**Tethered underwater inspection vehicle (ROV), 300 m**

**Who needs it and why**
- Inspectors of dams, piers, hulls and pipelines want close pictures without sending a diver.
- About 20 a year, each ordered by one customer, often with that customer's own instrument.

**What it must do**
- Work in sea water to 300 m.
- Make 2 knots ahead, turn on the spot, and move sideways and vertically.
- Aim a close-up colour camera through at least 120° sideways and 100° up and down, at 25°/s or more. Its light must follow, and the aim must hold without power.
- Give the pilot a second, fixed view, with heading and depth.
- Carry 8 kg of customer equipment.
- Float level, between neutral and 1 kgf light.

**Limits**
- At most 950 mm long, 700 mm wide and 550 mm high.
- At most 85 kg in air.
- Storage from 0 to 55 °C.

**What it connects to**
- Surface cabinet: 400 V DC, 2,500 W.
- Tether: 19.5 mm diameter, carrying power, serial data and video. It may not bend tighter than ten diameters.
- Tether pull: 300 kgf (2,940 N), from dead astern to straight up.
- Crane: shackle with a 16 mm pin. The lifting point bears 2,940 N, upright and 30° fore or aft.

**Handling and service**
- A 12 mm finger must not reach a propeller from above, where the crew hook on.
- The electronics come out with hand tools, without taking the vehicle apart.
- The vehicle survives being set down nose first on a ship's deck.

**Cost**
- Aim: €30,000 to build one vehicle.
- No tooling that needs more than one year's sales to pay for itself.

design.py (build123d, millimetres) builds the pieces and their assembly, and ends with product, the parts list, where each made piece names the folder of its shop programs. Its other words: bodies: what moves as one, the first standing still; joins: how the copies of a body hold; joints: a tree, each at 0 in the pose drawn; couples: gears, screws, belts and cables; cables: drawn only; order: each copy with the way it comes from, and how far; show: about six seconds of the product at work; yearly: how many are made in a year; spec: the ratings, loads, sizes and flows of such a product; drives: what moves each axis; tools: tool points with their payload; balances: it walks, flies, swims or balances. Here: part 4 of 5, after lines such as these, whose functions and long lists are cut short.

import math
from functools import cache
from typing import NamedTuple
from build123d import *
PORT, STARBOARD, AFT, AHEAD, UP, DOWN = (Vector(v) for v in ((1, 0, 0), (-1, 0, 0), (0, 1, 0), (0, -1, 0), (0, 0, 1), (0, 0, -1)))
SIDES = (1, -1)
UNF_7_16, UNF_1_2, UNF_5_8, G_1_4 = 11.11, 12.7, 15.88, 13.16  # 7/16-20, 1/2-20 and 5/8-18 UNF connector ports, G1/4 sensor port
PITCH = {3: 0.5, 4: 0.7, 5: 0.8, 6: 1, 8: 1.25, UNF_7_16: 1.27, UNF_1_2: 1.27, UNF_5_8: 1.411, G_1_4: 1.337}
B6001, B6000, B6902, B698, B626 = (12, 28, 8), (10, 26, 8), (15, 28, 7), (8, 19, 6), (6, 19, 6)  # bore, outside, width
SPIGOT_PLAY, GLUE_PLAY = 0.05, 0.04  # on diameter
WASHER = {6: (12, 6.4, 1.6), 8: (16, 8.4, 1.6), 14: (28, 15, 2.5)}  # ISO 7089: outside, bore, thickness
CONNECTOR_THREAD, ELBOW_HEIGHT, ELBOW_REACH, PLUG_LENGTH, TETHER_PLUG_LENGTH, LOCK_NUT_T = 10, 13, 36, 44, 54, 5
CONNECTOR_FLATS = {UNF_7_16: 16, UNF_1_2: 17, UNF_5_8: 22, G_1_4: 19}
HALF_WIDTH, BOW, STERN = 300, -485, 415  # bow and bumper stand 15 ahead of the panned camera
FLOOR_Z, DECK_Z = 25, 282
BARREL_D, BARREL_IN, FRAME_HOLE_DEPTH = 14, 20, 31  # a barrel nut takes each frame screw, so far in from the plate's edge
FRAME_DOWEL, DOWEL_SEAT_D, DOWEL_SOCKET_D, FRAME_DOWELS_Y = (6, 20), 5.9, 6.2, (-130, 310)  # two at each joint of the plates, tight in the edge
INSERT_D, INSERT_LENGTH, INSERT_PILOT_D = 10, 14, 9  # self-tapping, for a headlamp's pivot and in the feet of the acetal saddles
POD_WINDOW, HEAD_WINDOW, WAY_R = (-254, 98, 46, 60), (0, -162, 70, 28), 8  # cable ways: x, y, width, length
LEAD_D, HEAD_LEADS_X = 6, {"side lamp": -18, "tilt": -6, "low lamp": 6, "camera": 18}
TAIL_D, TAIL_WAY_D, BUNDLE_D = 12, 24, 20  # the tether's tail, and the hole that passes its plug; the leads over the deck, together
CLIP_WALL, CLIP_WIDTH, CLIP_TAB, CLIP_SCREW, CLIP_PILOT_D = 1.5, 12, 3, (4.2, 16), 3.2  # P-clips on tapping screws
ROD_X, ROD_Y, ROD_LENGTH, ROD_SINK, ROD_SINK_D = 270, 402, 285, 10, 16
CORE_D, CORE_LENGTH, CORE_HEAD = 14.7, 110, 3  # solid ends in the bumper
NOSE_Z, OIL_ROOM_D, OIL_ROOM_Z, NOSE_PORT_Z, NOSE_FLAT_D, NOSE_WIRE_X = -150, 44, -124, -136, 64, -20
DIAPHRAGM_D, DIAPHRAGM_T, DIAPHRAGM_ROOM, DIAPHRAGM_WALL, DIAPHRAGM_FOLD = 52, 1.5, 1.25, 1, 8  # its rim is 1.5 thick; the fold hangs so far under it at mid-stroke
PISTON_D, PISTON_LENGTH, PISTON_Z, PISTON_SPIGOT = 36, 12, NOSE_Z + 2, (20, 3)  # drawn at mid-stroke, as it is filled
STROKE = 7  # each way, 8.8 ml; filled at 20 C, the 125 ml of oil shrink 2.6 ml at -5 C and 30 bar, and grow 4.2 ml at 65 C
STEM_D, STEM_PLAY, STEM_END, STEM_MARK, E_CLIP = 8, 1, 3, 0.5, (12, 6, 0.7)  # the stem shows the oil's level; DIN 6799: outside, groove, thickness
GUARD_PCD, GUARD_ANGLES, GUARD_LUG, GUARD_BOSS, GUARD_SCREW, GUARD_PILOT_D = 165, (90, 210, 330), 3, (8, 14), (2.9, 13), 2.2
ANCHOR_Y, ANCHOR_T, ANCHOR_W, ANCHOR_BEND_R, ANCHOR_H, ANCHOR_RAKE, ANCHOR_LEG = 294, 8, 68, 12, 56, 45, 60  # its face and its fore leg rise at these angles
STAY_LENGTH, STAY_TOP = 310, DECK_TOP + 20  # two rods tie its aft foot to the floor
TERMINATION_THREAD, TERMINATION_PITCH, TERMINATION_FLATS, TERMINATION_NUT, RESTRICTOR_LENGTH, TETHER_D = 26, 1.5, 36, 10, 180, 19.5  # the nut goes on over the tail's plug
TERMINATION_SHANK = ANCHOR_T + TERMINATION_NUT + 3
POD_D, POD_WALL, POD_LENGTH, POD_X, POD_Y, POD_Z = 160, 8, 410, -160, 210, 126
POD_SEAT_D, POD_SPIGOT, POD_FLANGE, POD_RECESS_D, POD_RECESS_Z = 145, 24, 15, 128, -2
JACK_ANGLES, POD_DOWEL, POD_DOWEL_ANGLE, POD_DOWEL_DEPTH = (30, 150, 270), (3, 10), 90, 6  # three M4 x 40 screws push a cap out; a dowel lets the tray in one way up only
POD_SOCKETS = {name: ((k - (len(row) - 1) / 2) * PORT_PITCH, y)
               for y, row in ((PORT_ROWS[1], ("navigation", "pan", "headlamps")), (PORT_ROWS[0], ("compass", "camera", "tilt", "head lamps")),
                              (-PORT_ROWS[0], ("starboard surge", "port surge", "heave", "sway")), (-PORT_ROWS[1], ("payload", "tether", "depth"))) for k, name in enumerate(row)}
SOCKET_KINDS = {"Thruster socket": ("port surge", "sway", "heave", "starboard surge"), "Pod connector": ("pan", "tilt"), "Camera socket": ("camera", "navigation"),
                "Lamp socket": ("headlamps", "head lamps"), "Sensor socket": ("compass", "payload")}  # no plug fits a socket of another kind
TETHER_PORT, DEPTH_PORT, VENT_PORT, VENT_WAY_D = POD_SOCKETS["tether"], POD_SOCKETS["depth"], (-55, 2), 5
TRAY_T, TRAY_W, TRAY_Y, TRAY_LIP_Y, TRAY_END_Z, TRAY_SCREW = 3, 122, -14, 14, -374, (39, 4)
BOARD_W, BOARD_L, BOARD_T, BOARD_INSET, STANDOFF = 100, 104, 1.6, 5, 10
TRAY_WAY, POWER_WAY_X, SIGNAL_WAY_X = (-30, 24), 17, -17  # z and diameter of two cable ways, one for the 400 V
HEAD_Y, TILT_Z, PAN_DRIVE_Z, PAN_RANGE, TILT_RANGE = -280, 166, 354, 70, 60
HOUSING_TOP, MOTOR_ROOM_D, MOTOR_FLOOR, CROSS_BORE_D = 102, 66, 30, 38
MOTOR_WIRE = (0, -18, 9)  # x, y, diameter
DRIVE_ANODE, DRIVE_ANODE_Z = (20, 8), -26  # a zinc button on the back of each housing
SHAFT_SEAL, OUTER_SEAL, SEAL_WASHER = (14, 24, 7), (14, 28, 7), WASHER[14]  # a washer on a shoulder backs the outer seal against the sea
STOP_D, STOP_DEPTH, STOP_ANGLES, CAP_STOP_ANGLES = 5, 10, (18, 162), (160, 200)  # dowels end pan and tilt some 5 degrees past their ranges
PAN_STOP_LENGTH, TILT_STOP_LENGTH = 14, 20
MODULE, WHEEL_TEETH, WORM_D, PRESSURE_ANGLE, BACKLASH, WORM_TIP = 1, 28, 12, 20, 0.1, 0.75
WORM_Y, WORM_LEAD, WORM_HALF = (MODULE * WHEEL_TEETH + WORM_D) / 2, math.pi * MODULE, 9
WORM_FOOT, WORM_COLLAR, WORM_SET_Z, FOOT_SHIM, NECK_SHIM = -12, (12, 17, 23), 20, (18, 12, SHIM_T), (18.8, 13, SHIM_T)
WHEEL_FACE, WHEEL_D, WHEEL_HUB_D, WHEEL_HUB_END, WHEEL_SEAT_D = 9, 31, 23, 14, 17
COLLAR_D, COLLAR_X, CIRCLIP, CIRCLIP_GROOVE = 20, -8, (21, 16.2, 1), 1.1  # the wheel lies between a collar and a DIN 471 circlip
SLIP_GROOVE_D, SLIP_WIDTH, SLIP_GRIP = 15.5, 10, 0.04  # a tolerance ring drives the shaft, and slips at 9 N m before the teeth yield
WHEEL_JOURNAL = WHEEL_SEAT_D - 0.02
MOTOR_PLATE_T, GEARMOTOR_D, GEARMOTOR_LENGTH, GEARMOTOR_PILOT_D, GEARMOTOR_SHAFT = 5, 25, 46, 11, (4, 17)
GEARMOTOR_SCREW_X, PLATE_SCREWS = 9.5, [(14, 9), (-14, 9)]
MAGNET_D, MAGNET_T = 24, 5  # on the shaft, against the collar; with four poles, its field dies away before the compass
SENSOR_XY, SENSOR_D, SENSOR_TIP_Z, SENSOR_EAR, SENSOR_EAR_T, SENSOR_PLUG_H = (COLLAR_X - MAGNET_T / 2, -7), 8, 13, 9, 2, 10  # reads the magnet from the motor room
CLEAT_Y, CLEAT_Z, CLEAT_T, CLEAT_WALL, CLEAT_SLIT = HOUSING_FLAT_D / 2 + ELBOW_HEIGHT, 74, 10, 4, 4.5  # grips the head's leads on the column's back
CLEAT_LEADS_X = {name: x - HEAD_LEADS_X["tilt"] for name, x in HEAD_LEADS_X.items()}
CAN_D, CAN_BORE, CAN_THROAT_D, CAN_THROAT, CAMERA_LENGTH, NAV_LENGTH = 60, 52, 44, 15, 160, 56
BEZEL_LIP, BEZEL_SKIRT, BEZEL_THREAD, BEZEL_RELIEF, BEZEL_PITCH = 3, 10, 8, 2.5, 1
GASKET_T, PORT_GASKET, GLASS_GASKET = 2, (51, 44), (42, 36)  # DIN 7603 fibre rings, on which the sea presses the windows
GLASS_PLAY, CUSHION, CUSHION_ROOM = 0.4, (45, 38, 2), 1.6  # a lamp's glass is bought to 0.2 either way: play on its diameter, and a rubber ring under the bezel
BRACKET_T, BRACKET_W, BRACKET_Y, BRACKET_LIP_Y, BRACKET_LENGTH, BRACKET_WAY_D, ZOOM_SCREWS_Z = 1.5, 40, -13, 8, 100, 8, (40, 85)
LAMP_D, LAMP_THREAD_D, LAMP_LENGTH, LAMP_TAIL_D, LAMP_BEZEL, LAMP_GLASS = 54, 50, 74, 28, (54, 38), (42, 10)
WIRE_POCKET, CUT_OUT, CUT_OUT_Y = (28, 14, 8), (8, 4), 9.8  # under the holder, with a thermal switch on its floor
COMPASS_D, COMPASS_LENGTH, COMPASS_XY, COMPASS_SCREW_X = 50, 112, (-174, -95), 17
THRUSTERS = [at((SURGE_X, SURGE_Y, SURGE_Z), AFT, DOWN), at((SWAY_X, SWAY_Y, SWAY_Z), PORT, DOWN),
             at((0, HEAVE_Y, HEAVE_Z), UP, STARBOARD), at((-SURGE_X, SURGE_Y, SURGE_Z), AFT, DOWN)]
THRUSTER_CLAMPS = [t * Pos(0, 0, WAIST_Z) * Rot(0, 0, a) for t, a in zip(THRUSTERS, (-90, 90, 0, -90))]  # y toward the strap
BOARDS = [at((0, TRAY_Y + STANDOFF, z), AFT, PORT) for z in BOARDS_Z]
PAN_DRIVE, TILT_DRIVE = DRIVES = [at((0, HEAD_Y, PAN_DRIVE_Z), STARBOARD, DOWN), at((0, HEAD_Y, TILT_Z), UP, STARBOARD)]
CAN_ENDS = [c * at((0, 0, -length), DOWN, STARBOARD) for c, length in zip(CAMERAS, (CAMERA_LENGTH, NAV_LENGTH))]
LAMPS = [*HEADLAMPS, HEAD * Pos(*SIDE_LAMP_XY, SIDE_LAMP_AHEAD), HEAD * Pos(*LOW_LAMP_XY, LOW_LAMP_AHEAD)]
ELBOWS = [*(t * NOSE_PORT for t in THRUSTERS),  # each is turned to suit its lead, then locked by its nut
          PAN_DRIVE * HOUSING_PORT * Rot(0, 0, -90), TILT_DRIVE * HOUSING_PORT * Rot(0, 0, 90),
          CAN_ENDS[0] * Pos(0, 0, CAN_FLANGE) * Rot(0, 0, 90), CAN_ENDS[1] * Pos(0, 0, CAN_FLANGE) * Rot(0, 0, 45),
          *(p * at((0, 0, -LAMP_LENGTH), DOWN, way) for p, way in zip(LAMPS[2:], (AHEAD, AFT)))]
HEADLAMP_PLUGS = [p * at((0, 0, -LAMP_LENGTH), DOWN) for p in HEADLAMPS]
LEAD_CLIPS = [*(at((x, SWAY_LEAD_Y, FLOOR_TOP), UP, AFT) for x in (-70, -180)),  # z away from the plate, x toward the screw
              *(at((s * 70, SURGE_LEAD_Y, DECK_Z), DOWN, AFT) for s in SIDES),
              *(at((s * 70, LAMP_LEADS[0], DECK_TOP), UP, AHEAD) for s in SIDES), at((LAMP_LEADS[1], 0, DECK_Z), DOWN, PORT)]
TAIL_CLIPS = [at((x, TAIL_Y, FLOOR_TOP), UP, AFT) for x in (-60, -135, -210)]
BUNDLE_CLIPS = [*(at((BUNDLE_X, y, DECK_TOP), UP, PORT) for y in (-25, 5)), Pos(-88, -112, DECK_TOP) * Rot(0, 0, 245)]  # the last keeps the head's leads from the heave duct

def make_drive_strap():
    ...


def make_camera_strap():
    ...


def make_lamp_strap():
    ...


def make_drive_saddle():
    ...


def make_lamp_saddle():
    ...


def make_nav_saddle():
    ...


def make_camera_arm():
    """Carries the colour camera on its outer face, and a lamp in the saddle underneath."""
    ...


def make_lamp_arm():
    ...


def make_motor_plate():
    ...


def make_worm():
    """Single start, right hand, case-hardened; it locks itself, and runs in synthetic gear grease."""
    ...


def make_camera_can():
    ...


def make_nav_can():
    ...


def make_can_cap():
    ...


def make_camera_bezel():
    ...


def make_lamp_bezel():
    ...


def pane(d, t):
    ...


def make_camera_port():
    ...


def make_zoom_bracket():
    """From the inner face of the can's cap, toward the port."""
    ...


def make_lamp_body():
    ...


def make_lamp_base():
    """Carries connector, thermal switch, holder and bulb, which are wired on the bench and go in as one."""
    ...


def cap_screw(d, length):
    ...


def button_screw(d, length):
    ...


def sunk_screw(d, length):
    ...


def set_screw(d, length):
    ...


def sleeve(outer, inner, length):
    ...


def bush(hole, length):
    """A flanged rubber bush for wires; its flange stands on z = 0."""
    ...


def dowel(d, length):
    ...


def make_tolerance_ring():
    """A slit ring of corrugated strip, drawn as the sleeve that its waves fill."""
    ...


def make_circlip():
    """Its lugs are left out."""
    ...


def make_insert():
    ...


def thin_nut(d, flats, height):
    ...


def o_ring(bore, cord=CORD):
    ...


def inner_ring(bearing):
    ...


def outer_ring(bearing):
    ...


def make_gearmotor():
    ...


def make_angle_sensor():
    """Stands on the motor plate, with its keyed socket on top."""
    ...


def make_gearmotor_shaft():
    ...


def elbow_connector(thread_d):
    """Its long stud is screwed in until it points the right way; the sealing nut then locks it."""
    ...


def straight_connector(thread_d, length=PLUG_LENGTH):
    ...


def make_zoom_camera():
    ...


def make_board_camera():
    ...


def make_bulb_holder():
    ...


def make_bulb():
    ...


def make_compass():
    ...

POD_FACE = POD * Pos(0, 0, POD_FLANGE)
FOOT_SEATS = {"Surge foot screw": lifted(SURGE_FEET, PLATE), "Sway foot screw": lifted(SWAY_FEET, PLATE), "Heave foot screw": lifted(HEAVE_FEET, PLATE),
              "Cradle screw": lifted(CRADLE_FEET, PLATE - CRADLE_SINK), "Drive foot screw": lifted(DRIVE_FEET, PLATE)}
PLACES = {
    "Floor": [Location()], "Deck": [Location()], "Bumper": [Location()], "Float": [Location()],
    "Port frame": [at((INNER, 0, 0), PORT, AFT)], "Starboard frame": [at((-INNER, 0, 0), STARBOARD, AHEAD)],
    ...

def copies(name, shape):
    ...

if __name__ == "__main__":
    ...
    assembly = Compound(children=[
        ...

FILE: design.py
        *copies("Tolerance ring", make_tolerance_ring()),  # Tolerance ring
        *copies("Circlip", make_circlip()),  # Circlip
        *copies("Magnet ring", sleeve(MAGNET_D, WHEEL_JOURNAL + GLUE_PLAY, MAGNET_T)),  # Magnet ring
        *copies("Angle sensor", make_angle_sensor()),  # Angle sensor
        *copies("Sensor screw", cap_screw(3, 6)),  # Sensor screw
        *copies("Worm", make_worm()),  # Worm
        *copies("Foot shim", sleeve(*FOOT_SHIM)),  # Foot shim
        *copies("Neck shim", sleeve(*NECK_SHIM)),  # Neck shim
        *copies("Worm set screw", set_screw(3, 4)),  # Worm set screw
        *copies("Worm foot bearing outer", outer_ring(B626)),  # Worm foot bearing outer
        *copies("Worm foot bearing inner", inner_ring(B626)),  # Worm foot bearing inner
        *copies("Worm neck bearing outer", outer_ring(B698)),  # Worm neck bearing outer
        *copies("Worm neck bearing inner", inner_ring(B698)),  # Worm neck bearing inner
        *copies("Motor plate", make_motor_plate()),  # Motor plate
        *copies("Plate screw", cap_screw(3, 10)),  # Plate screw
        *copies("Motor wire bush", bush(MOTOR_WIRE[2], MOTOR_PLATE_T)),  # Motor wire bush
        *copies("Gearmotor", make_gearmotor()),  # Gearmotor
        *copies("Gearmotor shaft", make_gearmotor_shaft()),  # Gearmotor shaft
        *copies("Gearmotor screw", sunk_screw(3, 10)),  # Gearmotor screw
        *copies("Pan bolt", cap_screw(5, 25)),  # Pan bolt
        *copies("Drive saddle", make_drive_saddle()),  # Drive saddle
        *copies("Drive strap", make_drive_strap()),  # Drive strap
        *copies("Drive strap screw", cap_screw(6, 16)),  # Drive strap screw
        *copies("Drive foot screw", cap_screw(6, 35)),  # Drive foot screw
        *copies("Camera arm", make_camera_arm()),  # Camera arm
        *copies("Lamp arm", make_lamp_arm()),  # Lamp arm
        *copies("Arm bolt", cap_screw(5, 35)),  # Arm bolt
        *copies("Camera can", make_camera_can()),  # Camera can
        *copies("Nav can", make_nav_can()),  # Nav can
        *copies("Camera bezel", make_camera_bezel()),  # Camera bezel
        *copies("Camera port", make_camera_port()),  # Camera port
        *copies("Port gasket", sleeve(*PORT_GASKET, GASKET_T)),  # Port gasket
        *copies("Port O-ring", o_ring(51.5)),  # Port O-ring
        *copies("Can cap", make_can_cap()),  # Can cap
        *copies("Can O-ring", o_ring(48.4)),  # Can O-ring
        *copies("Can screw", button_screw(3, 10)),  # Can screw
        *copies("Zoom bracket", make_zoom_bracket()),  # Zoom bracket
        *copies("Camera wire bush", bush(BRACKET_WAY_D, BRACKET_T)),  # Camera wire bush
        *copies("Zoom camera", make_zoom_camera()),  # Zoom camera
        *copies("Bracket screw", cap_screw(3, 8)),  # Bracket screw
        *copies("Zoom screw", button_screw(3, 6)),  # Zoom screw
        *copies("Board camera", make_board_camera()),  # Board camera
        *copies("Board camera screw", cap_screw(3, 14)),  # Board camera screw
        *copies("Nav saddle", make_nav_saddle()),  # Nav saddle
        *copies("Nav foot screw", button_screw(5, 30)),  # Nav foot screw
        *copies("Camera strap", make_camera_strap()),  # Camera strap
        *copies("Camera strap screw", cap_screw(4, 12)),  # Camera strap screw
        *copies("Lamp body", make_lamp_body()),  # Lamp body
        *copies("Lamp base", make_lamp_base()),  # Lamp base
        *copies("Base O-ring", o_ring(32.4)),  # Base O-ring
        *copies("Base screw", cap_screw(3, 8)),  # Base screw
        *copies("Thermal cut-out", dowel(*CUT_OUT)),  # Thermal cut-out
        *copies("Lamp bezel", make_lamp_bezel()),  # Lamp bezel
        *copies("Lamp glass", pane(*LAMP_GLASS)),  # Lamp glass
        *copies("Glass cushion", sleeve(*CUSHION)),  # Glass cushion
        *copies("Glass gasket", sleeve(*GLASS_GASKET, GASKET_T)),  # Glass gasket
        *copies("Glass O-ring", o_ring(41.5)),  # Glass O-ring
        *copies("Bulb holder", make_bulb_holder()),  # Bulb holder
        *copies("Holder screw", cap_screw(3, 8)),  # Holder screw
        *copies("Bulb", make_bulb()),  # Bulb
        *copies("Lamp saddle", make_lamp_saddle()),  # Lamp saddle
        *copies("Lamp pivot screw", cap_screw(6, 25)),  # Lamp pivot screw
        *copies("Pivot washer", sleeve(*WASHER[6])),  # Pivot washer
        *copies("Pivot insert", make_insert()),  # Pivot insert
        *copies("Lamp strap", make_lamp_strap()),  # Lamp strap
        *copies("Lamp strap screw", cap_screw(4, 12)),  # Lamp strap screw
        *copies("Compass", make_compass()),  # Compass
        *copies("Compass screw", cap_screw(5, 30)),  # Compass screw
        *copies("Thruster elbow", elbow_connector(UNF_1_2)),  # Thruster elbow
        *copies("Elbow connector", elbow_connector(UNF_7_16)),  # Elbow connector
        *copies("Camera elbow", elbow_connector(UNF_7_16)),  # Camera elbow
        *copies("Lamp elbow", elbow_connector(UNF_7_16)),  # Lamp elbow
        *copies("Thruster elbow nut", thin_nut(UNF_1_2, CONNECTOR_FLATS[UNF_1_2], LOCK_NUT_T)),  # Thruster elbow nut
        *copies("Elbow nut", thin_nut(UNF_7_16, CONNECTOR_FLATS[UNF_7_16], LOCK_NUT_T)),  # Elbow nut
        *copies("Headlamp connector", straight_connector(UNF_7_16)),  # Headlamp connector
    ])


# ---- The product
def named(piece, *numbers):
    """Copies of a piece by number, or all of them."""
    return [f"{piece}-{k}" for k in numbers or range(1, len(PLACES[piece]) + 1)]


def share(piece, unit, units):
    """The copies of a piece that belong to one of so many like units, counted from 1."""
    count = len(PLACES[piece]) // units
    return named(piece, *range((unit - 1) * count + 1, unit * count + 1))


def place_of(copy):
    piece, _, number = copy.rpartition("-")
    return PLACES[piece][int(number) - 1]


def spot(place, local=(0, 0, 0)):
    return [round(v, 4) for v in (place * Pos(*local)).position]


def heading(place, local=UP):
    return [round(v, 6) for v in (place * Pos(*local)).position - place.position]


def put(names, way=UP, travel=40, together=False):
    """Steps that bring each copy in along way, in its own axes."""
    return [{"put": batch, "from": heading(place_of(batch[0]), way), "travel": travel} for batch in ([names] if together else [[n] for n in names])]


def start(copy):
    return [{"put": [copy]}]


def group(name, steps, way, travel):
    """Builds steps aside, then brings them in along way."""
    return [{"group": name, "steps": steps}, {"put": ["@" + name], "from": list(way), "travel": travel}]


def stretched(names):
    """O-rings are stretched, and slit rings sprung, over their shaft into a groove."""
    return [{"put": [n], "in_place": "opened"} for n in names]


def bearing(name, number):
    return [f"{name} outer-{number}", f"{name} inner-{number}"]


DUCTS, PROPELLERS = ["Surge duct-1", "Duct-1", "Heave duct-1", "Surge duct-2"], [*named("Propeller"), "Left propeller-1"]
PROPELLER_JOINTS = ["port surge", "sway", "heave", "starboard surge"]
ALL_BOSSES = ["Bearing boss-1", "Blind boss-1", "Bearing boss-2", "Bearing boss-3"]
BOSS_STOPS, CAP_STOPS = named("Pan stop", 1, 2) + named("Tilt stop"), named("Pan stop", 3, 4)
ELBOW_PAIRS = list(zip(named("Thruster elbow") + named("Elbow connector") + named("Camera elbow") + named("Lamp elbow"), named("Thruster elbow nut") + named("Elbow nut")))
CLIPS = named("Lead clip") + named("Tail clip") + named("Bundle clip")
FOOT_SCREWS = [copy for piece in FOOT_SEATS for copy in named(piece)]
SHAFTS, CANS = ["Pan shaft-1", "Tilt shaft-1"], ["Camera can-1", "Nav can-1"]


def elbow_steps(n):
    elbow, lock_nut = ELBOW_PAIRS[n - 1]
    return group(f"elbow {n}", start(elbow) + put([lock_nut], DOWN, 20), heading(ELBOWS[n - 1]), 15)


def clip_steps(on_floor):
    pairs = [(clip, screw) for clip, screw in zip(CLIPS, named("Clip screw")) if (place_of(clip).position.Z < DECK_Z - 1) == on_floor]
    return [step for clip, screw in pairs for step in put([clip], UP, 10) + put([screw], UP, 20)]


def thruster_steps(k):
    own, aft, nose = lambda piece: share(piece, k, 4), heading(THRUSTERS[k - 1]), heading(THRUSTERS[k - 1], DOWN)
    rings = own("Tube O-ring")
    rotor = [*start(f"Propeller shaft-{k}"), *put(own("Rotor"), DOWN, 80), *put(bearing("Nose bearing", k), DOWN, 15, True),
             *(step for n in (2 * k, 2 * k - 1) for step in put(bearing("Tail bearing", n), UP, 100, True)), *put(own("Seal head"), UP, 85)]
    cone = [*start(f"Tail cone-{k}"), *stretched(rings[:1]), *put(own("Seal seat"), DOWN, 50), *group(f"rotor {k}", rotor, nose, 105)]
    head = [*start(f"Nose body-{k}"), *stretched(rings[1:]), *put(own("Nose shim"), UP, 15), *put(own("Motor plug"), UP, 20), *elbow_steps(k),
            *put(named("Earth tag", k)), *put(named("Earth screw", k)), *put(own("Diaphragm"), DOWN, 12), *put(own("Diaphragm piston"), DOWN, 15), *put(own("Diaphragm spring"), DOWN, 45),
            *put(own("Nose dome"), DOWN, 55), *put(own("Dome screw"), UP, 50, True), *stretched(own("Stem clip"))]
    return [*start(f"Motor tube-{k}"), *put(own("Stator"), UP, 100), *group(f"tail {k}", cone, aft, 120), *group(f"nose {k}", head, nose, 25), *put(own("Nose washer"), UP, 5), *put(own("Nose screw"), UP, 15),
            *put(own("Oil plug"), UP, 12), *put([DUCTS[k - 1]], UP, 100), *put(own("Duct screw"), UP, 18), *put(own("Thrust washer"), UP, 45), *put(own("Drive pin"), UP, 18),
            *put([PROPELLERS[k - 1]], UP, 55), *put(own("Propeller washer")), *put(own("Propeller nut"))]


def boss_steps(n):
    steps = [*start(ALL_BOSSES[n - 1]), *stretched(named("Boss O-ring", n)), *put(named("Output shim", n), DOWN, 40)]
    if ALL_BOSSES[n - 1] in named("Bearing boss"):
        k = named("Bearing boss").index(ALL_BOSSES[n - 1]) + 1
        steps += [*put(named("Shaft seal", k) + named("Seal washer", k) + named("Outer seal", k), UP, 20), *put(BOSS_STOPS[2 * k - 2:2 * k], UP, 15, True)]
    return [*put(bearing("Output bearing", n), UP, 55, True), *group(f"boss {n}", steps, heading(place_of(ALL_BOSSES[n - 1])), 80), *put(share("Boss screw", n, 4), UP, 55, True)]


def drive_steps(k):
    own, drive = lambda piece: share(piece, k, 2), DRIVES[k - 1]
    worm = [*start(f"Worm-{k}"), *put(bearing("Worm neck bearing", k), UP, 10, True), *put(bearing("Worm foot bearing", k), DOWN, 10, True)]
    motor = [*start(f"Motor plate-{k}"), *put(own("Motor wire bush"), UP, 10), *put(own("Gearmotor") + own("Gearmotor shaft"), UP, 25, True), *put(own("Gearmotor screw"), UP, 25, True),
             *put(own("Neck shim"), DOWN, 20), *group(f"worm {k}", worm, heading(drive, DOWN), 20), *put(own("Worm set screw"), UP, 10)]
    output = [*start(SHAFTS[k - 1]), *stretched(own("Tolerance ring")), *put(own("Worm wheel"), UP, 100), *stretched(own("Circlip")), *put(own("Magnet ring"), DOWN, 85)]
    aside = [[3 * v for v in heading(drive, AHEAD)], [135 * v for v in heading(drive, STARBOARD)]]  # the wheel passes beside the worm, and is then moved into mesh
    cap = [*start(f"Drive cap-{k}"), *stretched(own("Cap O-ring")), *(put(CAP_STOPS, UP, 15, True) if k == 2 else [])]
    return [*start(f"Drive housing-{k}"), *elbow_steps(4 + k), *put(own("Drive anode"), UP, 10), *put(own("Drive anode screw"), UP, 20),
            *put(own("Foot shim"), UP, 125), *group(f"motor {k}", motor, heading(drive), 125), *put(own("Plate screw"), UP, 85, True),
            {"group": f"output {k}", "steps": output}, {"put": [f"@output {k}"], "path": aside}, *boss_steps(2 * k - 1), *boss_steps(2 * k),
            *put(own("Angle sensor"), UP, 95), *put(own("Sensor screw"), UP, 75), *group(f"cap {k}", cap, heading(drive), 25), *put(named("Cap screw", *((1, 2, 3), (4, 5))[k - 1]), UP, 15)]


def camera_steps(k):
    own = lambda piece: share(piece, k, 2)
    inside = ([*put(named("Zoom bracket")), *put(named("Camera wire bush"), UP, 5), *put(named("Bracket screw"), UP, 15, True), *put(named("Zoom camera"), AFT), *put(named("Zoom screw"), UP, 10, True)] if k == 1 else
              [*put(named("Board camera")), *put(named("Board camera screw"), UP, 30, True)])
    back = [*start(f"Can cap-{k}"), *stretched(own("Can O-ring")), *elbow_steps(6 + k), *inside]
    return [*start(CANS[k - 1]), *put(own("Port gasket"), UP, 15), *put(own("Camera port"), UP, 15), *put(own("Port O-ring"), UP, 6), *put(own("Camera bezel"), UP, 15),
            *group(f"camera back {k}", back, heading(CAN_ENDS[k - 1]), CAMERA_LENGTH), *put(own("Can screw"), UP, 12)]


def lamp_steps(k):
    own = lambda piece: share(piece, k, 4)
    base = [*start(f"Lamp base-{k}"), *stretched(own("Base O-ring")), *(put(named("Headlamp connector", k), UP, 15) if k < 3 else elbow_steps(6 + k)), *put(own("Thermal cut-out"), UP, 12),
            *put(own("Bulb holder"), UP, 15), *put(own("Holder screw"), UP, 20, True), *put(own("Bulb"), UP, 12)]
    return [*start(f"Lamp body-{k}"), *group(f"lamp base {k}", base, heading(LAMPS[k - 1], DOWN), 60), *put(own("Base screw"), UP, 12, True),
            *put(own("Glass gasket"), UP, 15), *put(own("Lamp glass"), UP, 14), *put(own("Glass O-ring"), UP, 6), *put(own("Glass cushion"), UP, 6), *put(own("Lamp bezel"), UP, 15)]


def strapped(name, steps, band, screws, travel):
    """Lays a unit into its saddle, and draws the strap down over it."""
    return [*group(name, steps, heading(place_of(band), AFT), travel), *put([band], AFT, travel), *put(screws, UP, travel, True)]


def electronics_steps():
    """The connector cap with all that the pod holds. It goes in and out through the starboard window."""
    tray = [*start("Tray-1"), *put(named("Standoff"), DOWN, 15, True), *put(named("Tray bush"), UP, 10, True), *put(named("Heat rail"), AFT, 20), *put(named("Rail screw"), UP, 15, True),
            *put(named("Fan plate"), DOWN, 15), *put(named("Tab screw"), UP, 15, True),
            *put(named("Fan"), DOWN, 20), *put(named("Fan screw"), UP, 30, True),
            *put(named("Converter") + named("Thruster drive") + named("Video switch"), UP, 20, True), *put(named("Module screw"), UP, 25, True),
            *put(named("Earth tag", 5)), *put(named("Earth screw", 5))]
    inside = [*start("Connector cap-1"), *stretched(named("Pod O-ring", 1, 2)), *put(named("Earth tag", 6, 7, 8), UP, 30, True), *put(named("Earth screw", 6, 7, 8), UP, 35, True),
              *put([copy for piece in (*SOCKET_KINDS, "Tether connector", "Depth sensor", "Vent plug") for copy in named(piece)], UP, 60, True),
              *put(named("Leak probe"), DOWN, 30), *put(named("Anode"), UP, 60), *put(named("Anode screw"), UP, 70, True), *group("tray", tray, PORT, 40), *put(named("Tray screw"), UP, 35, True),
              *put(["Power board-1", "Dimmer board-1", "Control board-1"], UP, 30, True), *put(named("Board screw"), UP, 30, True)]
    return [*group("electronics", inside, STARBOARD, HALF_WIDTH + POD_X + POD_LENGTH), *put(share("Pod washer", 1, 2), UP, 10, True), *put(share("Pod screw", 1, 2), UP, 70, True)]


def pod_steps():
    return [*start("Pod tube-1"), *put(named("Pod dowel"), UP, 10), *group("pod lid", start("Pod cap-1") + stretched(named("Pod O-ring", 3, 4)), PORT, 35),
            *put(share("Pod washer", 2, 2), UP, 10, True), *put(share("Pod screw", 2, 2), UP, 30, True)]


def head_steps():
    """The column with its arms, camera and lamps."""
    return [*drive_steps(2), *put(named("Lead cleat"), AFT, 25), *put(named("Cleat screw"), UP, 25), *put(named("Camera arm"), PORT, 45), *put(named("Lamp arm"), STARBOARD, 25), *put(named("Arm bolt"), UP, 40, True),
            *strapped("colour camera", camera_steps(1), "Camera strap-1", named("Camera strap screw", 1, 2), 50),
            *(step for k in (3, 4) for step in strapped(f"lamp {k}", lamp_steps(k), f"Lamp strap-{k}", share("Lamp strap screw", k, 4), 50))]


def strap_steps(k):
    return [*put(named("Thruster strap", k), AFT, 40), *put(share("Thruster strap screw", k, 4), UP, 20, True), *put(share("Thruster strap nut", k, 4), UP, 15, True)]


def foot_steps(screws):
    """Screws that hold a saddle to a plate, each on its wide washer, and with its lock nut unless it goes into an insert."""
    numbers = [FOOT_SCREWS.index(screw) + 1 for screw in screws]
    nuts = [f"Foot nut-{n}" for n in numbers if n <= len(PLACES["Foot nut"])]
    return [*put(named("Foot washer", *numbers), UP, 10, True), *put(screws, UP, 40, True), *(put(nuts, UP, 15, True) if nuts else [])]


def thruster_unit(k, saddle, screws):
    """A thruster is clamped into its saddle on the bench, and the two are bolted to their plate."""
    unit = [*start(saddle), *group(f"thruster {k}", thruster_steps(k), heading(THRUSTER_CLAMPS[k - 1], AFT), 130), *strap_steps(k)]
    return [*group(f"unit {k}", unit, heading(THRUSTER_CLAMPS[k - 1], AFT), 130), *foot_steps(screws)]


def with_inserts(saddle, n):
    return group(f"saddle {n}", start(saddle) + put(share("Foot insert", n, 3), UP, 18, True), UP, 40)


def side_steps(n):
    """A side frame with its nuts, dowels and insert, screwed to the floor."""
    frame = ("Port frame-1", "Starboard frame-1")[n - 1]
    side = [*start(frame), *put(share("Barrel nut", 2 + n, 4), PORT, 20, True), *put(share("Frame dowel", 2 + n, 4), UP, 15, True), *put(named("Pivot insert", n), UP, 18)]
    return [*group(f"side {n}", side, heading(place_of(frame)), 40), *put(share("Frame washer", n, 4), UP, 15, True), *put(share("Floor screw", n, 2), UP, 50, True)]


def deck_steps():
    posts = [step for n in (1, 2) for step in group(f"post {n}", start(f"Lift post-{n}") + put(share("Post nut", n, 2), UP, 15, True), UP, 140)]
    anchor = [*start("Tether anchor-1"), *put(named("Tether termination"), UP, 30), *put(named("Termination nut"), DOWN, 15)]
    heave = [*thruster_steps(3), *put(named("Heave guard"), UP, 15), *put(named("Guard screw"), UP, 25, True)]
    return [*start("Deck-1"), *clip_steps(False), *put(named("Heave saddle"), DOWN), *foot_steps(named("Heave foot screw")),
            {"group": "thruster 3", "steps": heave}, {"put": ["@thruster 3"], "path": [[0, -15, 0], [0, 0, 200]]}, *strap_steps(3),
            *(step for k, n in ((1, 1), (4, 2)) for step in thruster_unit(k, f"Surge saddle-{n}", share("Surge foot screw", n, 2))),
            *posts, *put(named("Lift bolt"), UP, 45, True), *put(named("Lift washer"), UP, 20, True), *put(named("Lift nut"), UP, 20, True),
            *group("anchor", anchor, UP, 30), *put(named("Anchor bolt"), UP, 50, True), *put(named("Anchor washer", 1, 2), UP, 20, True), *put(named("Anchor nut", 1, 2), UP, 20, True),
            *put(named("Compass"), DOWN, 60), *put(named("Compass screw"), UP, 35, True),
            *put(named("Nav saddle"), AFT), *put(named("Nav foot screw"), UP, 35, True),
            *with_inserts("Drive saddle-1", 3), *foot_steps(named("Drive foot screw")), *strapped("pan drive", drive_steps(1), "Drive strap-1", named("Drive strap screw"), 80),
            *strapped("navigation camera", camera_steps(2), "Camera strap-2", named("Camera strap screw", 3, 4), 70),
            *group("head", head_steps(), DOWN, 30), *put(named("Pan bolt"), UP, 50), *put(named("Lead grommet"), UP, 15)]


UNDER_DECK = [*([[0, 0, -96], [0, -130, 0], [s * 80, 0, 0]] for s in SIDES), *([[0, 0, -55], [s * 24, 0, 0], [0, 330, 0]] for s in SIDES)]  # in by the fore windows and the stern
ORDER = [*start("Floor-1"), *group("bumper", start("Bumper-1") + put(named("Bumper core"), DOWN, CORE_LENGTH + 5, True), DOWN, 40),
         *put(named("Bumper washer"), UP, 10, True), *put(named("Bumper bolt"), UP, 40, True), *put(named("Ballast bar"), DOWN, 30, True), *put(named("Bar washer"), UP, 10, True), *put(named("Bar screw"), UP, 45, True),
         *put(share("Barrel nut", 1, 2), PORT, 20, True), *put(share("Frame dowel", 1, 2), UP, 15), *clip_steps(True),
         *put(named("Ballast disc") + named("Trim dome") + named("Trim puck"), UP, 30, True), *put(named("Weight washer"), UP, 10, True), *put(named("Weight screw"), UP, 35, True),
         *thruster_unit(2, "Sway saddle-1", named("Sway foot screw")), *with_inserts("Pod cradle-1", 1), *with_inserts("Pod cradle-2", 2), *foot_steps(named("Cradle screw")),
         *group("pod", pod_steps(), UP, 120), *put(named("Pod strap"), AFT, 140, True), *put(named("Pod strap screw"), UP, 70, True),
         *put(named("Tie rod"), UP, 30, True), *put(named("Rod washer", 1, 2), UP, ROD_LENGTH, True), *put(named("Rod nut", 1, 2), UP, ROD_LENGTH, True),
         *put(named("Rod washer", 7, 8), UP, 15, True), *put(named("Rod nut", 7, 8), UP, 15, True), *put(named("Rod nut", 3, 4), DOWN, 30, True), *put(named("Rod washer", 3, 4), DOWN, 30, True),
         *put(named("Stay"), UP, 40, True), *put(named("Anchor washer", 5, 6), UP, STAY_LENGTH, True), *put(named("Stay nut", 1, 2), UP, STAY_LENGTH, True),
         *put(named("Anchor washer", 3, 4), UP, 15, True), *put(named("Anchor nut", 3, 4), UP, 15, True), *put(named("Stay nut", 3, 4), DOWN, 50, True), *put(named("Anchor washer", 7, 8), DOWN, 50, True),
         *side_steps(1), *side_steps(2),
         *(step for k in (1, 2) for step in (*put(named("Lamp saddle", k), AFT, 20), *put(named("Pivot washer", k), UP, 25), *put(named("Lamp pivot screw", k), UP, 50),
                                             *strapped(f"lamp {k}", lamp_steps(k), f"Lamp strap-{k}", share("Lamp strap screw", k, 4), 35))),
         *group("deck", deck_steps(), UP, 240), *put(share("Frame washer", 2, 2), UP, 15, True), *put(named("Deck screw"), UP, 50, True),
         *put(named("Rod washer", 5, 6), UP, 15, True), *put(named("Rod nut", 5, 6), UP, 15, True), *put(named("Anchor nut", 5, 6), UP, 15, True), *electronics_steps(),
         *group("float", start("Float-1") + put(named("Float sleeve"), DOWN, 75, True), UP, 175),
         *({"put": [f"{piece}-{k}"], "path": path} for k, path in enumerate(UNDER_DECK, 1) for piece in ("Float washer", "Float screw")),
         *put(named("Lift bridge"), UP, 55), *put(named("Bridge bolt"), UP, 65, True)]


def drive_parts(k, pieces):
    return [copy for piece in pieces for copy in share(piece, k, 2)]


def lamp_parts(k):
    pieces = ("Lamp body", "Lamp bezel", "Lamp glass", "Glass cushion", "Glass gasket", "Glass O-ring", "Lamp strap", "Lamp strap screw",
              "Lamp base", "Base O-ring", "Base screw", "Thermal cut-out", "Bulb holder", "Holder screw", "Bulb")
    return [*(copy for piece in pieces for copy in share(piece, k, 4)), *ELBOW_PAIRS[5 + k]]


ON_OUTPUT = "Worm wheel", "Tolerance ring", "Circlip", "Magnet ring", "Output bearing inner"
ON_WORM = "Worm", "Worm set screw", "Gearmotor shaft", "Worm foot bearing inner", "Worm neck bearing inner"
ON_HOUSING = ("Drive housing", "Drive cap", "Cap O-ring", "Boss O-ring", "Boss screw", "Output bearing outer", "Angle sensor", "Sensor screw", "Drive anode", "Drive anode screw",
              "Output shim", "Foot shim", "Neck shim", "Worm foot bearing outer", "Worm neck bearing outer", "Motor plate", "Plate screw", "Motor wire bush", "Gearmotor", "Gearmotor screw")
ON_PROPELLER = "Propeller shaft", "Rotor", "Seal head", "Tail bearing inner", "Nose bearing inner", "Thrust washer", "Drive pin", "Propeller washer", "Propeller nut"
BODIES = {
    "frame": ["Floor-1"],
    "column": ["Pan shaft-1", "Pan bolt-1", *drive_parts(1, ON_OUTPUT), *drive_parts(2, ON_HOUSING), *ALL_BOSSES[2:], *named("Cap screw", 4, 5), "Lead cleat-1", "Cleat screw-1",
               *(copy for piece in ("Shaft seal", "Seal washer", "Outer seal") for copy in named(piece, 2, 3)), *CAP_STOPS, *named("Tilt stop"), *ELBOW_PAIRS[5]],
    "head": ["Tilt shaft-1", *drive_parts(2, ON_OUTPUT), *lamp_parts(3), *lamp_parts(4), *ELBOW_PAIRS[6],
             *(copy for piece in ("Camera arm", "Lamp arm", "Arm bolt", "Camera can", "Zoom bracket", "Camera wire bush", "Zoom camera", "Bracket screw", "Zoom screw") for copy in named(piece)),
             *drive_parts(1, ("Camera bezel", "Camera port", "Port gasket", "Port O-ring", "Can cap", "Can O-ring", "Can screw", "Camera strap", "Camera strap screw"))],
    "pan worm": drive_parts(1, ON_WORM), "tilt worm": drive_parts(2, ON_WORM),
    **{f"{name} propeller": [PROPELLERS[k - 1], *(copy for piece in ON_PROPELLER for copy in share(piece, k, 4))] for k, name in enumerate(PROPELLER_JOINTS, 1)},
}

JOINS = [
    *(["Float-1", n, "glue"] for n in named("Float sleeve")), *(["Tray-1", n, "press"] for n in named("Standoff") + named("Tray bush")),
    *(["Bumper-1", n, "weld"] for n in named("Bumper core")), *([f"Lift post-{k}", n, "weld"] for k in (1, 2) for n in share("Post nut", k, 2)),
    *([n, plate, "press"] for k, plate in enumerate(("Floor-1", "Floor-1", "Port frame-1", "Starboard frame-1"), 1) for n in share("Frame dowel", k, 4)),
    *(join for k in range(1, 5) for join in (
        [f"Stator-{k}", f"Motor tube-{k}", "glue"], [f"Rotor-{k}", f"Propeller shaft-{k}", "glue"], [f"Drive pin-{k}", f"Propeller shaft-{k}", "press"],
        [f"Seal seat-{k}", f"Tail cone-{k}", "press"], [f"Seal head-{k}", f"Propeller shaft-{k}", "press"],
        [f"Nose bearing inner-{k}", f"Propeller shaft-{k}", "press"], *([n, f"Propeller shaft-{k}", "press"] for n in share("Tail bearing inner", k, 4)),
        [f"Nose bearing outer-{k}", f"Nose body-{k}", "glue"], *([n, f"Tail cone-{k}", "glue"] for n in share("Tail bearing outer", k, 4)),  # a retaining compound that a puller frees
        [f"Thruster strap-{k}", f"Motor tube-{k}", "clamp"], [f"Lamp strap-{k}", f"Lamp body-{k}", "clamp"], [f"Stem clip-{k}", f"Diaphragm piston-{k}", "snap"],
        [f"Motor plug-{k}", f"Nose body-{k}", "glue"], [f"Thermal cut-out-{k}", f"Lamp base-{k}", "glue"],
        [f"Bulb-{k}", f"Bulb holder-{k}", "press"])),  # the holder's spring contacts grip its pins
    *(join for k in (1, 2) for join in (
        [f"Tolerance ring-{k}", SHAFTS[k - 1], "press"], [f"Tolerance ring-{k}", f"Worm wheel-{k}", "press"],
        [f"Magnet ring-{k}", SHAFTS[k - 1], "glue"],
        *([f"Worm {end} bearing inner-{k}", f"Worm-{k}", "press"] for end in ("foot", "neck")),
        [f"Motor wire bush-{k}", f"Motor plate-{k}", "press"], [f"Pod strap-{k}", "Pod tube-1", "clamp"], [f"Camera strap-{k}", CANS[k - 1], "clamp"])),
    *([n, shaft, "press"] for k, shaft in enumerate(SHAFTS, 1) for n in share("Output bearing inner", k, 2)),
    *([n, f"Bearing boss-{k}", "press"] for k in (1, 2, 3) for n in (f"Shaft seal-{k}", f"Outer seal-{k}", *BOSS_STOPS[2 * k - 2:2 * k])),
    *([n, "Drive cap-2", "press"] for n in CAP_STOPS), ["Pod dowel-1", "Pod tube-1", "press"], ["Drive strap-1", "Drive housing-1", "clamp"],
    ["Lead grommet-1", "Deck-1", "press"], ["Camera wire bush-1", "Zoom bracket-1", "press"], ["Leak probe-1", "Connector cap-1", "glue"],
]

PP, ACETAL, ALLOY, SHEET, A4, CASE_STEEL = "PP", "acetal (POM)", "aluminium 6061-T6", "aluminium 5052-H32", "stainless steel 316", "case-hardening steel 16MnCr5"
WHITE, BLACK, ANODISED, BRIGHT, STEEL = "white plastic", "black plastic", "black anodised", "aluminium", "stainless steel"
THRUSTER_MOTOR, HEAD_MOTOR = "frameless brushless motor 60 x 50, 400 V 450 W, with Hall sensors", "DC gear motor 25 mm, 24 V 8 W, planetary 27:1"


def made(material, finish, *names, **more):
    return {n: {"folder": n.lower().replace(" ", "_"), "material": material, "finish": finish, **more} for n in names}


def bought(what, *names, **more):
    return {n: {"bought": what, **more} for n in names}


def fastener(what, *names, **more):
    """Screws into metal are set with medium thread locker, but for those that carry the earth, which have serrated washers or tags."""
    return bought(what, *names, material=A4, finish=STEEL, **more)


def thread(male, d, begin, end, pitch=None):
    return {"male": male, "d": d, "pitch": pitch or PITCH[d], "from": list(begin), "to": list(end)}


def stud(d, top=0):
    return [thread(True, d, (0, 0, top), (0, 0, -CONNECTOR_THREAD))]


def connector(name, d, poles, volts, plug="keyed plug", grams=55, top=0):
    size = {UNF_7_16: "7/16-20", UNF_1_2: "1/2-20"}[d]
    return bought(f"wet-mate bulkhead connector {size} UNF, {poles} poles, with {plug}, {volts} V", name, material=A4, finish="black rubber", grams=grams, threads=stud(d, top))

def bezel_thread(male, d):
    return [thread(male, d, (0, 0, 0 if male else -BEZEL_RELIEF), (0, 0, -BEZEL_THREAD if male else -BEZEL_SKIRT), BEZEL_PITCH)]


PIECES = {
    **made(PP, WHITE, "Floor", "Deck", "Port frame", "Starboard frame"),
    **made("foam", "#f2cf0c paint", "Float"),
    **made("phenolic laminate", "brown plastic", "Float sleeve"),
    **made(A4, STEEL, "Bumper", "Lift bridge", "Lift post", "Trim dome", "Ballast bar", "Propeller shaft", "Pan shaft", "Tilt shaft", "Thruster strap", "Pod strap", "Drive strap", "Camera strap", "Lamp strap"),
    **made(A4, STEEL, "Surge saddle", "Sway saddle", "Heave saddle", "Tether anchor"),
    **made(A4, "#2b2b28 paint", "Ballast disc", "Trim puck"),
    **made(ALLOY, ANODISED, "Motor tube", "Tail cone", "Nose body", "Pod tube", "Drive housing", "Drive cap", "Bearing boss", "Blind boss"),
    **made(ALLOY, BRIGHT, "Pod cap", "Connector cap"), **made(A4, STEEL, "Can cap", "Lamp base"), **made(ALLOY, BRIGHT, "Heat rail"),
    **made(A4, STEEL, "Camera can", "Nav can", threads=bezel_thread(True, CAN_D)), **made(A4, STEEL, "Camera bezel", threads=bezel_thread(False, CAN_D)),
    **made(A4, STEEL, "Lamp body", threads=bezel_thread(True, LAMP_THREAD_D)), **made(A4, STEEL, "Lamp bezel", threads=bezel_thread(False, LAMP_THREAD_D)),
    **made(SHEET, BRIGHT, "Tray", "Zoom bracket", "Motor plate"),
    **made(ACETAL, BLACK, "Nose dome", "Pod cradle", "Drive saddle", "Nav saddle", "Lamp saddle", "Camera arm", "Lamp arm", "Diaphragm piston"),
    **made("PA12", BLACK, "Duct", "Heave duct", "Heave guard", "Propeller", "Left propeller", "Lead cleat"), **made("PA12", "#12808a plastic", "Surge duct", folder="duct"),
    **made(CASE_STEEL, "steel", "Worm"), **made(A4, STEEL, "Diaphragm spring"),
    **made("acrylic", "clear", "Camera port"),
    **made("FR4", "green plastic", "Power board", "Dimmer board", "Control board"), **made("rubber", "black rubber", "Lead grommet"),
    **made(A4, STEEL, "Bumper core"), **made(ACETAL, BLACK, "Fan plate"),

    **fastener("ISO4762 M8x40", "Floor screw", "Deck screw", "Bridge bolt", "Bar screw"), **fastener("ISO4762 M8x45", "Float screw", "Lift bolt", "Anchor bolt"), **fastener("ISO4762 M8x30", "Weight screw"),
    **fastener(f"ROD M8x{STAY_LENGTH}", "Stay"), **fastener("ISO4032 M8", "Post nut", "Stay nut"), **fastener("ISO7040 M6", "Foot nut", "Thruster strap nut"),
    **fastener("ISO7380 M6x35", "Bumper bolt"), **fastener(f"ROD M6x{ROD_LENGTH}", "Tie rod"), **fastener("ISO4032 M6", "Rod nut"),
    **fastener("ISO7040 M8", "Lift nut", "Anchor nut", "Propeller nut"), **fastener("ISO7089 M8", "Propeller washer"), **fastener("ISO7089 M14", "Seal washer"),
    **fastener("small washer DIN 433 M8", "Frame washer"), **fastener("serrated contact washer 4.3 x 7 x 0.5", "Pod washer", "Nose washer"),
    **fastener(f"barrel nut M8, {BARREL_D} x {BARREL_D}", "Barrel nut", threads=[thread(False, 8, (0, 0, BARREL_D / 2), (0, 0, -BARREL_D / 2))]),
    **fastener(f"self-tapping insert M6, {INSERT_D} x {INSERT_LENGTH}", "Pivot insert", "Foot insert",
               threads=[thread(False, 6, (0, 0, 0), (0, 0, -INSERT_LENGTH)), thread(True, INSERT_D, (0, 0, 0), (0, 0, -INSERT_LENGTH), -1.5)]),
    **fastener("TAPPING {}x{}".format(*CLIP_SCREW), "Clip screw"), **fastener("TAPPING {}x{}".format(*GUARD_SCREW), "Guard screw"), **fastener(f"DIN6799 {E_CLIP[1]}", "Stem clip", flexible=True),
    **{f"{kind} clip": {"bought": f"P-clip for a {d} mm cable", "material": "PA6", "finish": BLACK} for kind, d in (("Lead", LEAD_D), ("Tail", TAIL_D), ("Bundle", BUNDLE_D))},
    **fastener("ISO7089 M6", "Bumper washer", "Rod washer", "Pivot washer"), **fastener("shim ring DIN 988, 10 x 16 x 1", "Thrust washer"), **fastener("shim ring DIN 988, 19 x 26 x 0.5", "Nose shim"),
    **fastener("shim ring DIN 988, 12 x 18 x 0.5", "Foot shim"), **fastener("shim ring DIN 988, 13 x 19 x 0.5", "Neck shim"), **fastener("shim ring DIN 988, 20 x 28 x 0.5", "Output shim"),
    **fastener("wide washer ISO 7093 M6", "Foot washer"), **fastener("wide washer ISO 7093 M8", "Weight washer", "Bar washer", "Anchor washer"),
    **fastener("wide washer 8.4 x 20 x 2", "Lift washer"), **fastener("wide washer 8.4 x 40 x 3", "Float washer"),
    **fastener("ISO4762 M6x16", "Thruster strap screw", "Pod strap screw", "Drive strap screw"), **fastener("ISO4762 M6x25", "Lamp pivot screw"), **fastener("ISO4762 M6x35", "Surge foot screw", "Sway foot screw", "Heave foot screw", "Drive foot screw"),
    **fastener("ISO4762 M6x30", "Cradle screw"), **fastener("ISO4762 M5x25", "Pan bolt"), **fastener("ISO10642 M5x16", "Drive anode screw"),
    **fastener("ISO4762 M5x12", "Tray screw"), **fastener("ISO4762 M5x20", "Anode screw"), **fastener("ISO4762 M5x30", "Compass screw"), **fastener("ISO4762 M5x35", "Arm bolt"),
    **fastener("ISO7380 M5x30", "Nav foot screw"), **fastener("ISO4762 M4x12", "Camera strap screw", "Lamp strap screw"), **fastener("ISO4762 M4x25", "Pod screw"),
    **fastener("ISO7380 M4x12", "Nose screw", "Cap screw"), **fastener("ISO7380 M4x16", "Duct screw", "Cleat screw"), **fastener("ISO7380 M3x10", "Can screw"), **fastener("ISO7380 M3x6", "Zoom screw"),
    **fastener("ISO4762 M4x8", "Earth screw"), **fastener("ISO4762 M3x6", "Module screw", "Sensor screw"), **fastener("ISO4762 M3x8", "Board screw", "Bracket screw", "Holder screw", "Base screw"), **fastener("ISO4762 M3x10", "Plate screw"),
    **fastener("ISO7380 M4x25", "Fan screw"), **fastener("ISO4762 M3x12", "Dome screw", "Tab screw"), **fastener("ISO4762 M3x14", "Board camera screw"), **fastener("ISO4762 M3x16", "Boss screw"), **fastener("ISO10642 M3x10", "Gearmotor screw", "Rail screw"),
    **fastener("ISO4026 M3x4", "Worm set screw"), **fastener(f"STANDOFF M3x{STANDOFF}", "Standoff"),
    **fastener("ISO2338 3x20", "Drive pin"), **fastener(f"tolerance ring {WHEEL_SEAT_D} x {SLIP_WIDTH}, slipping at 9 N m", "Tolerance ring", flexible=True),
    **fastener("ISO2338 {}x{}".format(*FRAME_DOWEL), "Frame dowel"), **fastener("ISO2338 {}x{}".format(*POD_DOWEL), "Pod dowel"),
    **fastener(f"ISO2338 {STOP_D}x{PAN_STOP_LENGTH}", "Pan stop"), **fastener(f"ISO2338 {STOP_D}x{TILT_STOP_LENGTH}", "Tilt stop"),
    **bought(f"circlip DIN 471, {WHEEL_SEAT_D} x {CIRCLIP[2]}", "Circlip", material="spring steel", finish="blackened steel", flexible=True),
    **bought(f"throated worm wheel, module {MODULE}, {WHEEL_TEETH} teeth, for a single-start worm of {WORM_D}, CuSn12Ni, bore {WHEEL_SEAT_D} H7", "Worm wheel", material="phosphor bronze", finish="bronze"),
    **bought("sealing screw M6 x 8 with captive O-ring", "Oil plug", material=A4, finish=STEEL, threads=[thread(True, 6, (0, 0, 0), (0, 0, -8))]),
    **{f"{name} bearing {part}": {"bought": f"BEARING {size}"} for name, size in (("Tail", 6001), ("Nose", 6000), ("Output", 6902), ("Worm foot", 626), ("Worm neck", 698)) for part in ("outer", "inner")},
    **{f"{name} O-ring": {"bought": f"ORING {size}", "material": compound, "finish": "black rubber"} for name, size, compound in (
        ("Tube", "56x2", "rubber NBR"), ("Pod", "138x3.53", "rubber NBR"), ("Cap", "62x2", "rubber NBR"), ("Boss", "34x2", "rubber NBR"),
        ("Can", "48x2", "rubber NBR"), ("Port", "51x2", "rubber NBR"), ("Glass", "41x2", "rubber FKM"), ("Base", "32x2", "rubber FKM"))},
    **bought(THRUSTER_MOTOR, "Stator", material="electrical steel M270-35A", finish="copper", grams=690),
    **bought(THRUSTER_MOTOR, "Rotor", material="steel C45", finish="steel", grams=280),
    **bought("mechanical face seal for a 12 mm shaft, carbon on silicon carbide", "Seal seat", "Seal head", material=A4, finish=STEEL, grams=12),
    **bought(f"fabric-backed rolling diaphragm, bore {OIL_ROOM_D}, piston {PISTON_D}, flange {DIAPHRAGM_D}, stroke {2 * STROKE}", "Diaphragm", material="rubber NBR", finish="black rubber", grams=5),
    **{name: {"bought": "rotary shaft seal {} x {} x {}, 45 bar".format(*size), "material": "rubber NBR", "finish": "black rubber", "grams": 3}
       for name, size in (("Shaft seal", SHAFT_SEAL), ("Outer seal", OUTER_SEAL))},
    **bought(HEAD_MOTOR, "Gearmotor", material="steel C45", finish="steel", grams=110,
             threads=[thread(False, 3, (s * GEARMOTOR_SCREW_X, 0, 0), (s * GEARMOTOR_SCREW_X, 0, 6)) for s in SIDES]),
    **bought(HEAD_MOTOR, "Gearmotor shaft", material="steel C45", finish="steel", grams=3),
    **bought(f"four-pole radially magnetised ring {WHEEL_SEAT_D} x {MAGNET_D} x {MAGNET_T}, plastic-bonded NdFeB, 0.5 T", "Magnet ring", material="bonded NdFeB", finish=BLACK, grams=6),
    **bought("off-axis magnetic angle sensor, 5 V, analogue, with keyed 3-pole plug", "Angle sensor", material="PBT-GF30", finish=BLACK, grams=4),
    **connector("Thruster socket", UNF_1_2, 10, 600, grams=65), **connector("Pod connector", UNF_7_16, 6, 300), **connector("Camera socket", UNF_7_16, 8, 300),
    **connector("Lamp socket", UNF_7_16, 4, 300, "keyed twin-tail plug"), **connector("Sensor socket", UNF_7_16, 5, 300), **connector("Headlamp connector", UNF_7_16, 2, 300),
    **{name: piece for elbow in (("Thruster elbow", UNF_1_2, 10, 600), ("Elbow connector", UNF_7_16, 6, 300), ("Camera elbow", UNF_7_16, 8, 300), ("Lamp elbow", UNF_7_16, 2, 300))
       for name, piece in connector(*elbow, "adjustable stud and keyed right-angle plug", 42, LOCK_NUT_T + 2).items()},
    **fastener("sealing lock nut 1/2-20 UNF", "Thruster elbow nut", threads=[thread(False, UNF_1_2, (0, 0, 0), (0, 0, LOCK_NUT_T))]),
    **fastener("sealing lock nut 7/16-20 UNF", "Elbow nut", threads=[thread(False, UNF_7_16, (0, 0, 0), (0, 0, LOCK_NUT_T))]),
    **bought("keyed inline plug and socket, 9 poles, oil-proof, 600 V", "Motor plug", material="PBT-GF30", finish=BLACK, grams=3),
    **bought(f"potted tether termination M{TERMINATION_THREAD} x {TERMINATION_PITCH} with a {RESTRICTOR_LENGTH} mm bend restrictor, for a {TETHER_D} mm tether, 300 kgf", "Tether termination", material=A4, finish="black rubber", grams=320,
             threads=[thread(True, TERMINATION_THREAD, (0, 0, 5 - ANCHOR_T), (0, 0, -TERMINATION_SHANK), TERMINATION_PITCH)]),
    **fastener(f"thin nut M{TERMINATION_THREAD} x {TERMINATION_PITCH}", "Termination nut", threads=[thread(False, TERMINATION_THREAD, (0, 0, 0), (0, 0, TERMINATION_NUT), TERMINATION_PITCH)]),
    **bought("wet-mate tether connector 5/8-18 UNF with keyed plug, 600 V 10 A", "Tether connector", material=A4, finish="black rubber", grams=130, threads=stud(UNF_5_8)),
    **bought("piezoresistive depth sensor G1/4, 40 bar", "Depth sensor", material=A4, finish=STEEL, grams=40, threads=stud(G_1_4)),
    **bought("vent plug 7/16-20 UNF with O-ring", "Vent plug", material=A4, finish=STEEL, grams=16, threads=stud(UNF_7_16)),
    **bought("self-adhesive leak probe, 5 V", "Leak probe", material="FR4", finish="green plastic", grams=1),
    **{f"{way} bush": {"bought": f"flanged rubber bush for a {hole} mm hole", "material": "rubber NBR", "finish": "black rubber"}
       for way, hole in (("Motor wire", MOTOR_WIRE[2]), ("Camera wire", BRACKET_WAY_D), ("Tray", TRAY_WAY[1]))},
    **bought("axial fan 80 x 80 x 15, 24 V 2 W", "Fan", material="PBT-GF30", finish=BLACK, grams=60),
    **bought("serrated ring terminal M4", "Earth tag", material="copper", finish="tin"),
    **bought("zinc button anode {} x {}".format(*DRIVE_ANODE), "Drive anode", material="zinc", finish="zinc", grams=15),
    **bought("bimetal thermal protector, opens at 80 C, 24 V 6 A", "Thermal cut-out", material=A4, finish=STEEL, grams=1),
    **bought("zinc bar anode 90 x 18 x 12", "Anode", material="zinc", finish="zinc", grams=128),
    **bought("isolated converter brick 400 V to 24 V, 400 W", "Converter", material=ALLOY, finish=BLACK, grams=230),
    **bought("brushless servo drive module 400 V 3 A, isolated RS485", "Thruster drive", material=ALLOY, finish=BLACK, grams=95),
    **bought("video switch module with transformer-isolated line driver, 24 V 2 W", "Video switch", material=ALLOY, finish=BLACK, grams=45),
    **bought("colour block camera, 10x zoom 3-30 mm, with two 1 mW lasers, RS485 control, 24 V 5 W", "Zoom camera", material="PC", finish=BLACK, grams=150,
             threads=[thread(False, 3, (0, BRACKET_Y + BRACKET_T, z), (0, BRACKET_Y + BRACKET_T + 6, z)) for z in ZOOM_SCREWS_Z]),
    **bought("monochrome board camera, 3.6 mm lens, 24 V 1.5 W", "Board camera", material="PC", finish=BLACK, grams=20),
    **bought("toughened borosilicate sight glass 42 x 10, both sizes to 0.2 either way", "Lamp glass", material="glass", finish="clear", grams=31),
    **bought("flat rubber ring {1} x {0} x {2}, 60 Shore A".format(*CUSHION), "Glass cushion", material="rubber FKM", finish="black rubber"),
    **bought("vulcanised fibre ring DIN 7603 A, 44 x 51", "Port gasket", material="vulcanised fibre", finish="#b8322c plastic", grams=1.4),
    **bought("aramid fibre ring DIN 7603 A, 36 x 42", "Glass gasket", material="aramid fibre", finish="light grey plastic", grams=1.3),
    **bought("halogen reflector bulb MR11 GZ4, 24 V 75 W", "Bulb", material="glass", finish="chrome", grams=14),
    **bought("ceramic bulb holder GZ4", "Bulb holder", material="ceramic", finish="white plastic", grams=7),
    **bought("three-axis subsea compass in its 300 m housing, 24 V 0.5 W", "Compass", material=ACETAL, finish="#12909a plastic", grams=260,
             threads=[thread(False, 5, (s * COMPASS_SCREW_X, 0, 0), (s * COMPASS_SCREW_X, 0, -12)) for s in SIDES]),
}


def lead(d, *corners, body="frame"):
    """A cable through corners, each bent to 3.2 diameters. A body's name among them holds for the corners that follow it."""
    stops = []
    for corner in corners:
        if isinstance(corner, str):
            body = corner
        else:
            stops.append((body, Vector(corner)))
    ways = [(b - a).normalized() for (_, a), (_, b) in zip(stops, stops[1:])]
    through = [(*stops[0], ways[0])]
    for (body, corner), before, after in zip(stops[1:], ways, ways[1:]):
        reach = 3.2 * d * math.tan(math.radians(before.get_angle(after)) / 2)
        through += [(body, corner - before * reach, before), (body, corner + after * reach, after)]
    through.append((*stops[-1], ways[-1]))
    return {"d": d, "finish": "black rubber", "through": [[body, [round(v, 2) for v in point], [round(v, 3) for v in way]] for body, point, way in through]}


def wire(d, place, *corners, body="frame"):
    """A wire inside a unit, through corners in the unit's axes."""
    return lead(d, *(spot(place, c) for c in corners), body=body)


def earth_wire(d, place, *corners):
    return {**wire(d, place, *corners), "finish": "green and yellow plastic"}


def from_elbow(number, straight):
    return [spot(ELBOWS[number - 1], (ELBOW_REACH + k, 0, ELBOW_HEIGHT)) for k in (0, straight)]


def from_headlamp(number, straight):
    return [spot(HEADLAMP_PLUGS[number - 1], (0, 0, PLUG_LENGTH + k)) for k in (0, straight)]


def through_clip(clip, d=LEAD_D, offset=(0, 0)):
    """The middle of a lead in its clip."""
    return spot(clip, (offset[0], 0, d / 2 + CLIP_WALL + offset[1]))


def lane(device):
    """Each lead of a row of sockets has its own lane beside the connector cap."""
    return POD_X - POD_FLANGE - PLUG_LENGTH - 21 - (LEAD_D + 1) * next(row.index(device) for row in LEAD_ROWS if device in row)


def to_pod(device, y):
    """The last corners of a lead: aft from y in its lane, and into its plug."""
    x, plug_y, z = spot(POD_FACE, (*POD_SOCKETS[TWIN_TAILS.get(device, device)], PLUG_LENGTH))
    return [(lane(device), y, z), (lane(device), plug_y, z), (x, plug_y, z)]


def in_bundle(device):
    """Through the two clips on the deck, seven leads round an eighth, and down through the pod's window."""
    k = BUNDLE.index(device)
    offset = Vector((BUNDLE_D - LEAD_D) / 2 * bool(k), 0).rotate(Axis.Z, 360 * k / (len(BUNDLE) - 1))
    (x, first, z), (_, last, _) = (through_clip(clip, BUNDLE_D, (offset.X, offset.Y)) for clip in BUNDLE_CLIPS[:2])
    y, top = (112, 340) if device in LEAD_ROWS[0] else (82, 325)
    return [(x, first - 27, z), (x, last + 16, z), (lane(device), y, top), *to_pod(device, y)]


def past_duct(device):
    """Through the clip beside the heave duct, and on into the bundle."""
    offset = Vector((BUNDLE_D - LEAD_D) / 2, 0).rotate(Axis.Z, 360 * BESIDE_DUCT.index(device) / len(BESIDE_DUCT))
    return [*(through_clip(BUNDLE_CLIPS[2] * Pos(0, e * CLIP_WIDTH), BUNDLE_D, (offset.X, offset.Y)) for e in SIDES), *in_bundle(device)]


def over_deck(device, bow, aft, low):
    """A lead of the head: up through the cleat, in a bow that is slack for the whole pan, up through the grommet and aft. The bow stands out by bow at aft, and comes back at the level low."""
    x, held, y, way = HEAD_LEADS_X[device], CLEAT_LEADS_X[device], HEAD_Y + CLEAT_Y, HEAD_WINDOW[1]
    return [(held, y, 271), (x + bow, y + aft, 271), "frame", (x + bow, way, low), (x, way, low), (x, way, 334 + x / 2), *past_duct(device)]


def to_cleat(device, z):
    """The last corner of the loop that is slack for the whole tilt."""
    return CLEAT_LEADS_X[device], HEAD_Y + CLEAT_Y, z


def above_tray(board, terminal, height):
    x, _, z = spot(BOARDS[board], terminal)
    return [(x, height, z), (x, TRAY_Y + STANDOFF + BOARD_T, z)]


def below_tray(place, size, x=0, along=0):
    x, y, z = spot(place, (x, along, size[2]))
    return [(x, y - 10, z), (x, y, z)]


def from_port(port, height):
    """Out of a connector inside the pod, and along the pod at height."""
    (u, v), z = port, POD_FLANGE - CONNECTOR_THREAD
    return [(u, v, z), (u, v, z - 20), (0.8 * u, height, z - 48)]


def in_way(way_x, k):
    """The (x, z) of the kth wire in one of the tray's ways: six round the first."""
    offset = Vector(6 * bool(k), 0).rotate(Axis.Z, 60 * k)
    return way_x + offset.X, TRAY_WAY[0] + offset.Y


def through_tray(port, way, height):
    x, z = way
    return [(*port, POD_FLANGE - CONNECTOR_THREAD), (*port, z + 12), (x, -34, z), (x, height, z)]


def down_tray(upper, way, lower):
    """From a board through a way to a module under the tray."""
    x, z = way
    return [*upper[::-1], (x, upper[0][1], z), (x, lower[0][1], z), *lower]


def round_tray(upper, lower):
    """The same round the tray's edge, beyond the heat rails."""
    edge, (_, y, z) = math.copysign(TRAY_W / 2 + 3, upper[0][0]), upper[0]
    return [*upper[::-1], (edge, y - 6, z), (edge, -26, z), (0.8 * edge, lower[0][1], z), *lower]


def to_earth(port, stud_xy):
    """From a connector to a stud inside the cap."""
    return [(*port, POD_FLANGE - CONNECTOR_THREAD), (*port, -16), (*stud_xy, -16), (*stud_xy, POD_RECESS_Z - 5)]


LEAD_ROWS = ("starboard headlamp", "port headlamp", "pan", "navigation"), ("side lamp", "low lamp", "tilt", "camera", "compass"), ("sway", "heave", "port surge", "starboard surge")
TWIN_TAILS = {"starboard headlamp": "headlamps", "port headlamp": "headlamps", "side lamp": "head lamps", "low lamp": "head lamps"}
BUNDLE = "tilt", "pan", "navigation", "compass", "camera", "low lamp", "side lamp", "port headlamp"
BESIDE_DUCT = "pan", "camera", "low lamp", "side lamp", "tilt"
ON_FLOOR, BELOW_DECK, ON_DECK = (through_clip(LEAD_CLIPS[k])[2] for k in (0, 2, 4))
TAIL_HIGH, TAIL_LOW = 248, through_clip(TAIL_CLIPS[0], TAIL_D)[2]
TETHER_PLUG = spot(POD_FACE, (*TETHER_PORT, TETHER_PLUG_LENGTH))
SENSOR_TOP = MOTOR_FLOOR + MOTOR_PLATE_T + SENSOR_PLUG_H
DRIVE_CORES = [*((x, [(x, MOTOR_WIRE[1], 75), (x, WORM_Y - GEARMOTOR_D / 2 - 3.5, 75)]) for x in (1.1, 2.2)),  # two to the motor, three to the angle sensor
               *((x, [(x, MOTOR_WIRE[1], 55), *((SENSOR_XY[0] + x + 1.1, SENSOR_XY[1], z) for z in (55, SENSOR_TOP))]) for x in (-2.2, -1.1, 0))]
STUD_END, CUT_OUT_SIDE = CONNECTOR_THREAD - LAMP_LENGTH, CUT_OUT_Y - CUT_OUT[0] / 2 + 0.3
